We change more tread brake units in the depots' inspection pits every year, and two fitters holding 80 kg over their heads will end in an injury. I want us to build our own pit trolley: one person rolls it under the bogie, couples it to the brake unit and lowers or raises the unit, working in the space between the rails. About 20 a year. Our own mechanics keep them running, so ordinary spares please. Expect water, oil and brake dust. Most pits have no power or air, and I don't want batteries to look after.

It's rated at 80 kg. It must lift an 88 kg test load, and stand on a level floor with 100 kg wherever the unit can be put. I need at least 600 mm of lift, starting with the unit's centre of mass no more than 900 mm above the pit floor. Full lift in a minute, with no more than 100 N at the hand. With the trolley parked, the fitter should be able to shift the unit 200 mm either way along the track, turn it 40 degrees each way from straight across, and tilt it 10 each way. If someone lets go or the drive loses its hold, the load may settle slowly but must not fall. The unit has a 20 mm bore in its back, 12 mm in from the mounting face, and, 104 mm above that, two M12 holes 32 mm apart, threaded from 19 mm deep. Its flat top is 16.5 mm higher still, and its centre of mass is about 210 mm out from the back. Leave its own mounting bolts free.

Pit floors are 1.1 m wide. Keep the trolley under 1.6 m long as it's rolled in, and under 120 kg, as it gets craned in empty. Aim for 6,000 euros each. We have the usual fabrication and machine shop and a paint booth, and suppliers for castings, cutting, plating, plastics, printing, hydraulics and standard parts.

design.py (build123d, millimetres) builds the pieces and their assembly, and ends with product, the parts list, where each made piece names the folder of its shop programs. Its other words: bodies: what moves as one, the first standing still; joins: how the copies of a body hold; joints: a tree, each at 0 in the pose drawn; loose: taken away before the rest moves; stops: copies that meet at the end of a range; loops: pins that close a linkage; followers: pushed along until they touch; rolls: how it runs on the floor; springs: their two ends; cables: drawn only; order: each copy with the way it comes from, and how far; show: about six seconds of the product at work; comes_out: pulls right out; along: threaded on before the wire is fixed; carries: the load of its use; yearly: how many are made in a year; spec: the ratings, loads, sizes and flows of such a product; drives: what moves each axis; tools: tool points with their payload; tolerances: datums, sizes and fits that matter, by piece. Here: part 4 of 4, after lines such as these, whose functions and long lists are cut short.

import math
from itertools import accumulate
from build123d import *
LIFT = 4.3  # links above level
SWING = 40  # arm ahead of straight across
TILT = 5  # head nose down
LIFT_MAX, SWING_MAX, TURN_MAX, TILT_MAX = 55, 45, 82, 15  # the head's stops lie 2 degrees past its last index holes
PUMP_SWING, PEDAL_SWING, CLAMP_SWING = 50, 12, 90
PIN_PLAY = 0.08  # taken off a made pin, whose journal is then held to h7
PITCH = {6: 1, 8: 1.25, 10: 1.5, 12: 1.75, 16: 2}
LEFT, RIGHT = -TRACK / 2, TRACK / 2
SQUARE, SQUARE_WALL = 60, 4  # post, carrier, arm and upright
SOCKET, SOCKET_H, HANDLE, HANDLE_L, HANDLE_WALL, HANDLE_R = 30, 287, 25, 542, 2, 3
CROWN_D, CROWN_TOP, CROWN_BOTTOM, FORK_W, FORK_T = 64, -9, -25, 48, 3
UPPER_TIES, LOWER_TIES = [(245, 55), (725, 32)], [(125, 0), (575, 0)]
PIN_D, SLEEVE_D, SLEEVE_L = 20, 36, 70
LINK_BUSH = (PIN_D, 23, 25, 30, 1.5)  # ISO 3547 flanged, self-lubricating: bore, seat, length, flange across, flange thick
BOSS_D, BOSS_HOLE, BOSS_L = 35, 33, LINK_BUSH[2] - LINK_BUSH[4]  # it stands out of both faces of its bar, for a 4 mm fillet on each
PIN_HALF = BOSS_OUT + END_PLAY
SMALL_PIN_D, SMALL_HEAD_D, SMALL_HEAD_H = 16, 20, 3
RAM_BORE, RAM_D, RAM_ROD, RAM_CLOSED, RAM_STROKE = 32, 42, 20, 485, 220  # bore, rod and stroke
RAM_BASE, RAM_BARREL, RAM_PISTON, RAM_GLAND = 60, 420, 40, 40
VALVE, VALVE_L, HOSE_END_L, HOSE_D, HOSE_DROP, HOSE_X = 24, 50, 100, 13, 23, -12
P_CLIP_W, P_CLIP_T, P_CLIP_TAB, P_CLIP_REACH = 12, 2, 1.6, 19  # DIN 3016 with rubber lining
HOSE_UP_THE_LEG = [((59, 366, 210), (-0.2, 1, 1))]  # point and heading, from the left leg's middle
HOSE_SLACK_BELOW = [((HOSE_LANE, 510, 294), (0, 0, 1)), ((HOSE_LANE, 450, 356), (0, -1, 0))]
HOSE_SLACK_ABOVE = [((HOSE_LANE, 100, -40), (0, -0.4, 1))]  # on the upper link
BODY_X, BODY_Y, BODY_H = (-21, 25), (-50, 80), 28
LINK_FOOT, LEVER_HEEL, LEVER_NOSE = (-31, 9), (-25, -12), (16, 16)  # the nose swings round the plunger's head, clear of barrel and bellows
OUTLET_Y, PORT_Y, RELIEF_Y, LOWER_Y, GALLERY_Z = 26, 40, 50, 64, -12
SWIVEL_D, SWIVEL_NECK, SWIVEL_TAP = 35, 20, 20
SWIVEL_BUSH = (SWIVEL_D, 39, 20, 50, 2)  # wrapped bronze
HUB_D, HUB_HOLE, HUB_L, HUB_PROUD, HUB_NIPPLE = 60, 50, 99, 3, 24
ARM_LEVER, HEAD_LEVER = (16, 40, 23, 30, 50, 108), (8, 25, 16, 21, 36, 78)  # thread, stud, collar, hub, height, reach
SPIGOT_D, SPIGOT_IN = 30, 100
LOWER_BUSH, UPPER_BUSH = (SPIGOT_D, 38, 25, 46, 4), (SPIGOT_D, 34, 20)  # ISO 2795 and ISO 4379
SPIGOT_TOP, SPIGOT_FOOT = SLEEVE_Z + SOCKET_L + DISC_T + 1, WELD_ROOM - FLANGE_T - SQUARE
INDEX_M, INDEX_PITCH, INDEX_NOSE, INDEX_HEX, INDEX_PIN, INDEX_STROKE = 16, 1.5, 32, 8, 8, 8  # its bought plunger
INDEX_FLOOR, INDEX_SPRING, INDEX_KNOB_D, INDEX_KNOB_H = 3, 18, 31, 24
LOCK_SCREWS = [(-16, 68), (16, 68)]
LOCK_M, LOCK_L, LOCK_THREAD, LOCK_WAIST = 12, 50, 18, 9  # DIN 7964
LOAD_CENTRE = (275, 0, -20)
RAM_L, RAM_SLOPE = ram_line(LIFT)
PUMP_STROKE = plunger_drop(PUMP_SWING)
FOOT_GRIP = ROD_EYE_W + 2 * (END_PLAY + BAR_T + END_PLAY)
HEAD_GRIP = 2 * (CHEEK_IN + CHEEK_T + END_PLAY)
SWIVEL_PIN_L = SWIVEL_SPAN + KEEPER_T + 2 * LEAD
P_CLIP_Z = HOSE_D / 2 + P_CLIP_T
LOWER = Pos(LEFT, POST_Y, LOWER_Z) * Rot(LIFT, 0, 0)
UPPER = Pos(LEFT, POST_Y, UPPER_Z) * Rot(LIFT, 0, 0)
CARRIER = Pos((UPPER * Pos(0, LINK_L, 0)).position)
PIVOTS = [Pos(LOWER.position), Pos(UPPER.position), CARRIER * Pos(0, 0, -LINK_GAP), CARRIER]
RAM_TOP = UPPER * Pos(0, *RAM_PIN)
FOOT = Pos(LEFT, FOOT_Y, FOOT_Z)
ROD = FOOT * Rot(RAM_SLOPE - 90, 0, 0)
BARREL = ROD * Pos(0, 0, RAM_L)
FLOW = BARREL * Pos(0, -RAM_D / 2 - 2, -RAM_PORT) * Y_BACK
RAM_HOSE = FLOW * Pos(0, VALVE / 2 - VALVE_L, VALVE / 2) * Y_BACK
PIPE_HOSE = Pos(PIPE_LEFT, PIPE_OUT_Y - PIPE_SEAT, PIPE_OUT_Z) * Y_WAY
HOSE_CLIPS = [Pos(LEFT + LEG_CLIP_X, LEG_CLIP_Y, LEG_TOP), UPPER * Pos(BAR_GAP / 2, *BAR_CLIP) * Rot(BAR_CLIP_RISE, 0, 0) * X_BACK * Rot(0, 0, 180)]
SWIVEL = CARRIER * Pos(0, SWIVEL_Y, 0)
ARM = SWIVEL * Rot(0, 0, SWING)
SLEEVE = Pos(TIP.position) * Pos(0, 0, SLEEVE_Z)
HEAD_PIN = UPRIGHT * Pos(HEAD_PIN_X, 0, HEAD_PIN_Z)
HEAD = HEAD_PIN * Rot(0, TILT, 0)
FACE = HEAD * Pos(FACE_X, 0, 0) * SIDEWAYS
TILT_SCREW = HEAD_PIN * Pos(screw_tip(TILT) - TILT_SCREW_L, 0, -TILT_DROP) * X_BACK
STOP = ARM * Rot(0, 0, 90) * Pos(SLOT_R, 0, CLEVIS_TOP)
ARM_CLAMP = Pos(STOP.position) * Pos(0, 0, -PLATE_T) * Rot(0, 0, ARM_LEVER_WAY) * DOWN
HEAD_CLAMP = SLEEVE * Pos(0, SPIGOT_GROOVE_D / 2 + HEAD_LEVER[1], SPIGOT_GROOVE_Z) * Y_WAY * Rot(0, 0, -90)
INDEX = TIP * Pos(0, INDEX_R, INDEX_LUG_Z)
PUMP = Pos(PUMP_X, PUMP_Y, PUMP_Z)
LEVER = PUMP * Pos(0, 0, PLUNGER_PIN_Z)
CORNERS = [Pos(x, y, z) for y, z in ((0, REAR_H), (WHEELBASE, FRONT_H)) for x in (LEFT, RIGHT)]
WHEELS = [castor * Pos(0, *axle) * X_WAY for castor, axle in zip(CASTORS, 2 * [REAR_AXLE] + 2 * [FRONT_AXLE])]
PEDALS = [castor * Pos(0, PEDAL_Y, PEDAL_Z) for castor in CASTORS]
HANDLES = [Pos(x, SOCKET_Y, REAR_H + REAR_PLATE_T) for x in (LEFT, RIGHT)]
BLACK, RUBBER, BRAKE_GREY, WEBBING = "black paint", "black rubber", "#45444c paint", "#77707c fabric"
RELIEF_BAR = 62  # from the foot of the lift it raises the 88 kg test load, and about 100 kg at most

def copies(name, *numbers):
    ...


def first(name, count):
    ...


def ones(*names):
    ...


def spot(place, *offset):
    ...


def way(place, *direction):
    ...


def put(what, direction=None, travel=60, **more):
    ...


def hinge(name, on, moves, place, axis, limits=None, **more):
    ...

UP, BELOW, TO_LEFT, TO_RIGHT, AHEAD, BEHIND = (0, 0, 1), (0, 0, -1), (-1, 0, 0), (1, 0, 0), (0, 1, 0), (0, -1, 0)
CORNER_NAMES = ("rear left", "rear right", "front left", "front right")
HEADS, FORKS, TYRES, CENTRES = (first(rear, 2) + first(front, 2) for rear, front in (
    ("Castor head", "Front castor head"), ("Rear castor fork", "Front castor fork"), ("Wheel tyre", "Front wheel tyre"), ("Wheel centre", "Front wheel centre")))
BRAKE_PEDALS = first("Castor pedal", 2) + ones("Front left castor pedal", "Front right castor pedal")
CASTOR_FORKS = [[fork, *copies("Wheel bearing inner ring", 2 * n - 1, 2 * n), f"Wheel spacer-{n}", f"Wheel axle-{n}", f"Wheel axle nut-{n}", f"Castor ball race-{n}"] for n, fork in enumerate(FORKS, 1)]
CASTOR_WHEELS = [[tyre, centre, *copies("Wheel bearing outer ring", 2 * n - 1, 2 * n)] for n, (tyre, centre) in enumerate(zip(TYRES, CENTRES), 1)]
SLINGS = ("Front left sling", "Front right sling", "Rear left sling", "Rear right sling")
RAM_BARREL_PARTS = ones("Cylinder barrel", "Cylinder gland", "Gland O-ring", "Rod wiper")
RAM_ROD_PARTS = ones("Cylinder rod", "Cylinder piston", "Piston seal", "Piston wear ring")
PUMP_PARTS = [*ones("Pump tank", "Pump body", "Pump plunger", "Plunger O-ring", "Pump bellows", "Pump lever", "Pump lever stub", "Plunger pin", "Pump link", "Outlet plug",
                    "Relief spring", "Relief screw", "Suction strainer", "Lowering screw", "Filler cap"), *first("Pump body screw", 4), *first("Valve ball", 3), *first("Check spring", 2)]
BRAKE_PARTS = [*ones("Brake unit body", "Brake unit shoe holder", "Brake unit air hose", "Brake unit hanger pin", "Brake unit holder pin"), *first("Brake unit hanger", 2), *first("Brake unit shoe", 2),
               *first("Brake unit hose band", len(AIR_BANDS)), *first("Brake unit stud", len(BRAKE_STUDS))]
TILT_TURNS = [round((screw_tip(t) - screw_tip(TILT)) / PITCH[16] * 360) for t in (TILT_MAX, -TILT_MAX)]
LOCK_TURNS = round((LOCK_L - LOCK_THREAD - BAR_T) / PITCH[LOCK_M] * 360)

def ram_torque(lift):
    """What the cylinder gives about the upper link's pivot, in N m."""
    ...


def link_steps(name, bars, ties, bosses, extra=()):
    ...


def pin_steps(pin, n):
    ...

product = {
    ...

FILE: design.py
    "joints": [
        hinge("lift", "frame", "upper link", UPPER, TO_RIGHT, (-LIFT, LIFT_MAX - LIFT)),
        hinge("lower link", "frame", "lower link", LOWER, TO_RIGHT),
        hinge("carrier", "upper link", "carrier", CARRIER, TO_RIGHT),
        hinge("cylinder foot", "frame", "rod", FOOT, TO_RIGHT),
        {"name": "cylinder", "type": "slide", "on": "rod", "moves": "barrel", "at": spot(BARREL, 0, 0, -RAM_BARREL), "axis": way(ROD, 0, 0, 1), "range": [RAM_CLOSED - RAM_L, RAM_CLOSED + RAM_STROKE - RAM_L]},
        hinge("arm swivel", "carrier", "arm", SWIVEL, UP, (-SWING_MAX - SWING, SWING_MAX - SWING), holds_by=["Clamp washer-1", "Clevis plate-1"], after={"arm clamp": CLAMP_SWING}),
        hinge("head swivel", "arm", "upright", SLEEVE * Pos(0, 0, SPIGOT_IN / 2), UP, (SWING - TURN_MAX, SWING + TURN_MAX), holds_by=["Index pin-1", "Index plate-1"],
              after={"head clamp": CLAMP_SWING, "head index": INDEX_STROKE}),
        # The index pin locks the head; the head's lever takes up its play, steadies it between the holes and keeps the upright down.
        {"name": "head index", "type": "slide", "on": "arm", "moves": "index pin", "at": spot(INDEX), "axis": BELOW, "range": [0, INDEX_STROKE]},
        hinge("head tilt", "upright", "head", HEAD_PIN, AHEAD, (-TILT_MAX - TILT, TILT_MAX - TILT)),
        # A plain bolt with no stop: turned further back it comes out, and the face plate rests on the upright
        {"name": "tilt screw", "type": "screw", "on": "upright", "moves": "tilt screw", "at": spot(TILT_SCREW), "axis": TO_RIGHT, "pitch": PITCH[16], "range": TILT_TURNS},
        # Wound back, each lock screw leaves the brake unit's thread and hangs in the face plate by its waist; the unit then draws off the locator.
        *[{"name": f"lock screw {n}", "type": "screw", "on": "head", "moves": f"lock screw {n}", "at": spot(FACE, y, z, 0), "axis": way(HEAD, -1, 0, 0), "pitch": PITCH[LOCK_M],
           "range": [0, LOCK_TURNS], "comes_out": True} for n, (y, z) in enumerate(LOCK_SCREWS, 1)],
        # A quarter turn frees each clamp. The handles ratchet on their studs, which can so be screwed right out
        {"name": "arm clamp", "type": "screw", "on": "arm", "moves": "arm lever", "at": spot(ARM_CLAMP), "axis": BELOW, "pitch": PITCH[ARM_LEVER[0]], "range": [0, CLAMP_SWING]},
        {"name": "head clamp", "type": "screw", "on": "upright", "moves": "head lever", "at": spot(HEAD_CLAMP), "axis": AHEAD, "pitch": PITCH[HEAD_LEVER[0]], "range": [0, CLAMP_SWING]},
        {"name": "plunger", "type": "slide", "on": "frame", "moves": "plunger", "at": spot(PUMP), "axis": UP, "range": [-PUMP_STROKE, 0]},
        hinge("pump lever", "plunger", "pump lever", LEVER, TO_RIGHT, (-PUMP_SWING, 0), holds_by=["Plunger O-ring-1", "Pump plunger-1"]),
        hinge("pump link", "frame", "pump link", PUMP * Pos(0, *LINK_FOOT), TO_RIGHT),
        {"name": "lowering valve", "type": "screw", "on": "frame", "moves": "lowering screw", "at": spot(PUMP, 0, LOWER_Y, 0), "axis": UP, "pitch": PITCH[8], "range": [0, 540]},
        *[{"name": f"{side} handle", "type": "slide", "on": "frame", "moves": f"{side} handle", "at": spot(place), "axis": UP, "range": [0, SOCKET_H], "loose": True} for side, place in zip(("left", "right"), HANDLES)],
        *[hinge(f"{corner} castor", "frame", f"{corner} fork", place * Pos(0, 0, CROWN_TOP), UP) for corner, place in zip(CORNER_NAMES, CORNERS)],
        *[hinge(f"{corner} wheel", f"{corner} fork", f"{corner} wheel", place, way(place, 0, 0, 1)) for corner, place in zip(CORNER_NAMES, WHEELS)],
        # The pedal locks by a toggle inside the castor, and stops its swivel too
        *[hinge(f"{corner} brake", f"{corner} fork", f"{corner} pedal", place, way(place, -1, 0, 0), (0, PEDAL_SWING), holds_by=[pedal, fork])
          for corner, place, pedal, fork in zip(CORNER_NAMES, PEDALS, BRAKE_PEDALS, FORKS)],
    ],
    "loops": [
        {"between": ["lower link", "carrier"], "at": spot(PIVOTS[2]), "axis": TO_RIGHT},
        {"between": ["barrel", "upper link"], "type": "ball", "at": spot(RAM_TOP), "axis": TO_RIGHT},
        {"between": ["pump link", "pump lever"], "at": spot(LEVER, 0, *LEVER_HEEL), "axis": TO_RIGHT},
    ],
    "followers": [{"joint": "head tilt", "between": ["Wear pad-1", "Tilt screw-1"], "toward": 1}],
    "stops": [
        {"joint": "lift", "at": -LIFT, "between": ["Tube cap-1", "Rest pad-1"]},
        {"joint": "lift", "at": LIFT_MAX - LIFT, "between": ["Cylinder piston-1", "Cylinder gland-1"]},
        *[{"joint": "arm swivel", "at": end - SWING, "between": ["Stop lug-1", pin]} for end, pin in zip((-SWING_MAX, SWING_MAX), first("Stop pin", 2))],
        *[{"joint": "head index", "at": end, "between": ["Index pin-1", "Index plunger-1"]} for end in (0, INDEX_STROKE)],
        *[{"joint": "head swivel", "at": end + SWING, "between": ["Stop disc-1", "Spigot-1"]} for end in (-TURN_MAX, TURN_MAX)],
        *[{"joint": "pump lever", "at": end, "between": ["Pump plunger-1", "Pump body-1"]} for end in (-PUMP_SWING, 0)],
        *[{"joint": f"{corner} brake", "at": PEDAL_SWING, "between": [pedal, tyre]} for corner, pedal, tyre in zip(CORNER_NAMES, BRAKE_PEDALS, TYRES)],
    ],
    "springs": [
        {"copy": "Pump bellows-1", "from": ["frame", spot(PUMP)], "to": ["plunger", spot(PUMP, 0, 0, 48)]},  # it only folds with the plunger; the hand lifts the lever
        {"copy": "Index spring-1", "from": ["arm", spot(INDEX, 0, 0, INDEX_FLOOR)], "to": ["index pin", spot(INDEX, 0, 0, INDEX_FLOOR + INDEX_SPRING)]},  # free length 22: 9 N as fitted, 28 pulled
    ],
    "rolls": {"along": AHEAD, "wheels": [[f"{corner} wheel", tyre] for corner, tyre in zip(CORNER_NAMES, TYRES)]},
    # Torques at relief pressure, at the top and the bottom of the lift; speed at a stroke a second.
    "drives": [{"joint": "lift", "by": ["Cylinder barrel-1", "Cylinder rod-1"], "rated": ram_torque(LIFT_MAX), "peak": ram_torque(0), "speed": 1.5, "brake": True}],
    # For level pit floors. Pushed forward into place, it is parked on all four brakes; pulled back, on the front pair, whose pedals stand clear either way.
    "tools": [{"on": "Face plate-1", "at": spot(HEAD, *LOAD_CENTRE), "payload_kg": 80}],

    # Supply: the fitter's arm on the pump; there is no electric part. One oil line, 55 bar at rated load and 62 at relief, 0.25 l/min:
    # pump elbow, pressure pipe, union, this hose (2SC DN6, 400 bar, least radius 45), flow valve, cylinder. The oil returns the same way through the lowering valve.
    # The hose lies still as far as its clip on the leg, well under the lower bar. From there to its clip on the upper link it flexes in one plane,
    # 530 long, in a textile chafe sleeve; the points between the clips give the lie of that slack
    "cables": [{"d": HOSE_D, "finish": RUBBER, "through": [
        ["frame", spot(PIPE_HOSE, 0, 0, HOSE_END_L), AHEAD],
        *[["frame", spot(Pos(LEFT, 0, 0), *point), heading] for point, heading in HOSE_UP_THE_LEG],
        ["frame", spot(HOSE_CLIPS[0], P_CLIP_REACH, 0, P_CLIP_Z), AHEAD],
        *[["frame", spot(Pos(LEFT, 0, 0), *point), heading] for point, heading in HOSE_SLACK_BELOW],
        *[["upper link", spot(UPPER, *point), way(UPPER, *heading)] for point, heading in HOSE_SLACK_ABOVE],
        ["upper link", spot(HOSE_CLIPS[1], P_CLIP_REACH, 0, P_CLIP_Z), way(HOSE_CLIPS[1], 0, -1, 0)],
        ["upper link", spot(UPPER, HOSE_X, UPPER_TIES[0][0], UPPER_TIES[0][1] - HOSE_DROP), way(UPPER, 0, 1, -0.15)],
        ["barrel", spot(RAM_HOSE, 0, 0, HOSE_END_L), way(RAM_HOSE, 0, 0, -1)]]}],

    # Each weldment is bored and coated before its bushes, rivet nuts, nipple or rating plate go on.
    # The two hose ends come crimped on the hose, and go in with it
    "order": [
        put("Left leg-1"), put("Leg diaphragm-1", BEHIND, 80), put("Crossmember-1", TO_RIGHT), put("Right leg-1", TO_RIGHT),
        put(["Leg cap-1", "Pump plate-1"], BEHIND), put(copies("Leg cap", 2, 3), AHEAD),
        put(first("Rear castor plate", 2), BEHIND), put(first("Front castor plate", 2), AHEAD), put(first("Gusset", 2), BELOW, 90),
        put(first("Eye boss", 4), UP), put(first("Cylinder lug", 2), UP),
        {"group": "post", "steps": [put("Post-1"), put(first("Pivot sleeve", 2), TO_RIGHT, 90)]}, put("@post", UP),
        put(first("Handle socket", 2), BEHIND),

        link_steps("lower link", first("Lower bar", 2), first("Link tie", 2), (1, 2, 3, 4)),
        link_steps("upper link", first("Upper bar", 2), copies("Link tie", 3, 4), (5, 6, 7, 8), first("Cylinder boss", 2)),
        {"group": "carrier", "steps": [
            put("Carrier tube-1"), put(copies("Pivot sleeve", 3, 4), TO_RIGHT, 90), put("Tube cap-1", BELOW), put("Clevis plate-1", AHEAD), put(copies("Gusset", 3, 4), BELOW, 90),
            put(first("Stop pin", 2), UP, 30), put("Top plate-1", UP), put("Rating plate-1", UP)]},
        {"group": "spigot", "steps": [put("Spigot flange-1"), put("Spigot-1", UP)]},
        {"group": "arm", "steps": [
            put("Swivel hub-1"), put("Stop lug-1", way(STOP, 1, 0, 0)), put("Arm-1", UP, 90), put("Tube cap-2", way(ARM, -1, 0, 0)), put("Tube cap-3", way(ARM, 1, 0, 0)), put("Index lug-1", way(ARM, 0, 1, 0)),
            put("Swivel bush-1", BELOW), put("Swivel bush-2", UP), put("Grease nipple-1", way(ARM, -1, 0, 0)), put(copies("Rivet nut M8", 2, 3), BELOW, 30),
            put("@spigot", BELOW, 200), put(first("Flange washer", 2), BELOW, 20), put(first("Flange screw with thread lock", 2), BELOW),
            put(ones("Index plunger", "Index spring", "Index pin"), BELOW)]},
        {"group": "sleeve", "steps": [put("Swivel sleeve-1"), put("Index plate-1", UP, 110), put("Stop disc-1", UP)]},
        {"group": "upright", "steps": [
            put("Upright-1"), put("@sleeve", BELOW, 140), put("Tilt nut-1", TO_LEFT, 90), put("Upright cap-1", UP),
            put("Upper spigot bush-1", BELOW, 120), put("Lower spigot bush-1", BELOW), put("Grease nipple-2", AHEAD)]},
        {"group": "head", "steps": [
            put("Face plate-1"), put(["Head lip-1", "Locator-1"], way(HEAD, 1, 0, 0)), put("Wear pad-1", way(HEAD, -1, 0, 0)), put(first("Cheek", 2), way(HEAD, -1, 0, 0))]},
        {"group": "cylinder", "steps": [
            put(RAM_BARREL_PARTS + RAM_ROD_PARTS + ones("Barrel eye ball", "Rod eye ball")), put(ones("Flow valve", "Flow valve knob"), way(FLOW, 0, 0, 1)), put("Hose stud fitting-1", way(RAM_HOSE, 0, 0, 1))]},
        {"group": "pump", "steps": [put(PUMP_PARTS), put("Pump elbow-1", TO_LEFT)]},

        put(ones("Rivet nut M6", "Rivet nut M8"), UP, 30),
        put("Rest pad-1", UP), put("Tread plate-1", UP), put(first("Tread screw with thread lock", 4), UP), put(first("Lifting eye", 4), UP),
        put("@pump", AHEAD, 100), put(first("Pump washer", 4), BEHIND, 20), put(first("Pump bolt with thread lock", 4), BEHIND, 25),
        put(first("Pipe clamp half", 2), BEHIND), put("Pressure pipe-1", BEHIND, 160), put(copies("Pipe clamp half", 3, 4), BEHIND), put(first("Pipe clamp screw with thread lock", 2), BEHIND),
        *[put([head, *fork, *wheel, pedal], BELOW) for head, fork, wheel, pedal in zip(HEADS, CASTOR_FORKS, CASTOR_WHEELS, BRAKE_PEDALS)],
        put(first("Castor washer", 4), UP, 30), put(first("Castor locknut", 4), UP),
        put("Hose union-1", AHEAD), put("Hose clip-1", UP, 30), put("Leg clip screw with thread lock-1", UP, 30),
        put("@lower link", UP, 260), *pin_steps("Pivot pin-1", 1), put("Pin set screw with thread lock-1", AHEAD, 25),
        put("@cylinder", UP, 300), put("Foot pin-1", TO_LEFT, 90), put("Pin clip-1", UP, 25),
        put("@upper link", UP, 160), *pin_steps("Pivot pin-2", 2), put("Pin set screw with thread lock-2", AHEAD, 25), *pin_steps("Cylinder pin-1", 5),
        put("@carrier", AHEAD, 100), *pin_steps("Pivot pin-3", 3), *pin_steps("Pivot pin-4", 4), put(copies("Pin set screw with thread lock", 3, 4), AHEAD, 25),
        put("Hose clip-2", TO_LEFT, 20), put("Bar clip screw with thread lock-1", TO_LEFT, 20), put("Cable tie-1", in_place="tied"),
        put("Arm thrust washer-1", AHEAD, 100), put("@arm", AHEAD, 130),
        put("Swivel pin-1", BELOW, 150), put("Swivel pin keeper-1", BELOW, 30), put(first("Keeper screw with thread lock", 2), BELOW, 30),
        put("Swivel cap-1", UP), put("Cap screw with thread lock-1", UP), put("Clamp washer-1", BELOW, 20), put("Arm clamp lever-1", BELOW, 50),
        put("Upright thrust washer-1", UP, 140), put("@upright", UP, 140), put("Head clamp lever-1", AHEAD),
        put("Head shim-1", BEHIND), put("Head shim-2", AHEAD), put("@head", TO_RIGHT, 90), put("Head pin-1", BEHIND, 100), put("Pin clip-2", TO_LEFT, 25), put("Tilt screw-1", TO_LEFT, 120),
        *[step for n in (1, 2) for step in ({"group": f"handle {n}", "steps": [put(f"Handle-{n}"), put(f"Grip-{n}", UP, 100)]}, put(f"@handle {n}", UP, 320))],
        put("Master link-1", UP), *[put(sling, in_place="tied") for sling in ones(*SLINGS, "Hand strap")],
        put(BRAKE_PARTS, way(HEAD, 1, 0, 0)), put(first("Lock screw", 2), way(HEAD, -1, 0, 0)),
    ],

    "show": [
        {"move": {"roll": 250}, "seconds": 1},
        *[{"move": move, "seconds": 0.4} for n in (1, 2, 3) for move in ({"pump lever": -PUMP_SWING, "lift": 14 * n}, {"pump lever": 0})],
        {"move": {"arm clamp": CLAMP_SWING, "head clamp": CLAMP_SWING, "head index": INDEX_STROKE}, "seconds": 0.3},
        {"move": {"arm swivel": -50, "head swivel": 80}, "seconds": 1.2},
        {"move": {"tilt screw": 2400}, "seconds": 1},
        {"move": {"arm swivel": 0, "head swivel": 0, "tilt screw": 0}, "seconds": 1},
        {"move": {"arm clamp": 0, "head clamp": 0, "head index": 0}, "seconds": 0.3},
        {"move": {"lowering valve": 360, "lift": 0}, "seconds": 1.2},
        {"move": {"lowering valve": 0}, "seconds": 0.2},
    ],
    "carries": [{"on": ["Locator-1"], "newtons": 785}],
    "tolerances": {name: {"general": "ISO 2768-mK", "datums": [face], "features": [{"at": [0, 0, z], "d": d, "size": size, "ra": 1.6} for z, d in rounds]} for name, face, size, *rounds in (
        ("Pivot sleeve", [SLEEVE_D / 2 - 2, 0, SLEEVE_L / 2], "H7", (SLEEVE_L / 4, PIN_D)),
        ("Pivot boss", [LINK_BUSH[1] / 2 + 2, 0, 0], "H7", (BOSS_L / 2, LINK_BUSH[1])),
        ("Swivel hub", [HUB_D / 2 - 3, 0, 0], "H7", (HUB_L / 2, SWIVEL_BUSH[1])),
        ("Swivel sleeve", [SQUARE / 2 - 3, 0, 0], "H7", (LOWER_BUSH[2] / 2, LOWER_BUSH[1]), (SPIGOT_IN - UPPER_BUSH[2] / 2, UPPER_BUSH[1])),
        ("Pivot pin", [PIN_D / 2 - 2, 0, PIN_HALF], "h7", (PIN_HALF - BOSS_L / 2, PIN_D - PIN_PLAY), (BOSS_L / 2 - PIN_HALF, PIN_D - PIN_PLAY)),
        ("Cylinder pin", [SMALL_PIN_D / 2 - 2, 0, PIN_HALF], "h7", (0, SMALL_PIN_D - PIN_PLAY)),
        ("Foot pin", [SMALL_HEAD_D / 2 - 1, 0, 0], "h7", (-FOOT_GRIP / 2, SMALL_PIN_D - PIN_PLAY)),
        ("Head pin", [SMALL_HEAD_D / 2 - 1, 0, 0], "h7", (-HEAD_GRIP / 2, SMALL_PIN_D - PIN_PLAY)),
        ("Swivel pin", [SWIVEL_D / 2 - 3, 0, 0], "h7", (-SWIVEL_PIN_L / 2, SWIVEL_D - PIN_PLAY)),
        ("Spigot", [0, 0, SPIGOT_FOOT], "h7", (LOWER_BUSH[2] / 2, SPIGOT_D - PIN_PLAY), (SPIGOT_IN - UPPER_BUSH[2] / 2, SPIGOT_D - PIN_PLAY)))},
    "spec": {
        "grams": 90000,
        "loads": [{"on": "Face plate-1", "newtons": 785, "way": BELOW, "at": spot(HEAD, *LOAD_CENTRE)}, {"in": "Pressure pipe-1", "bar": RELIEF_BAR}],
        "flows": [
            {"of": "oil", "bar": RELIEF_BAR, "in": spot(RAM_HOSE, 0, 0, HOSE_END_L / 2), "out": spot(BARREL, 0, 0, -RAM_BASE - 5), "bore": 3},
            {"of": "oil", "bar": RELIEF_BAR, "in": spot(PIPE_HOSE, 0, 0, HOSE_END_L / 2), "out": spot(PUMP, 0, LOWER_Y, -BODY_H - 20),
             "open": {"lowering valve": 540}, "shut": {"lowering valve": 0}, "bore": 0.5}],
    },
}
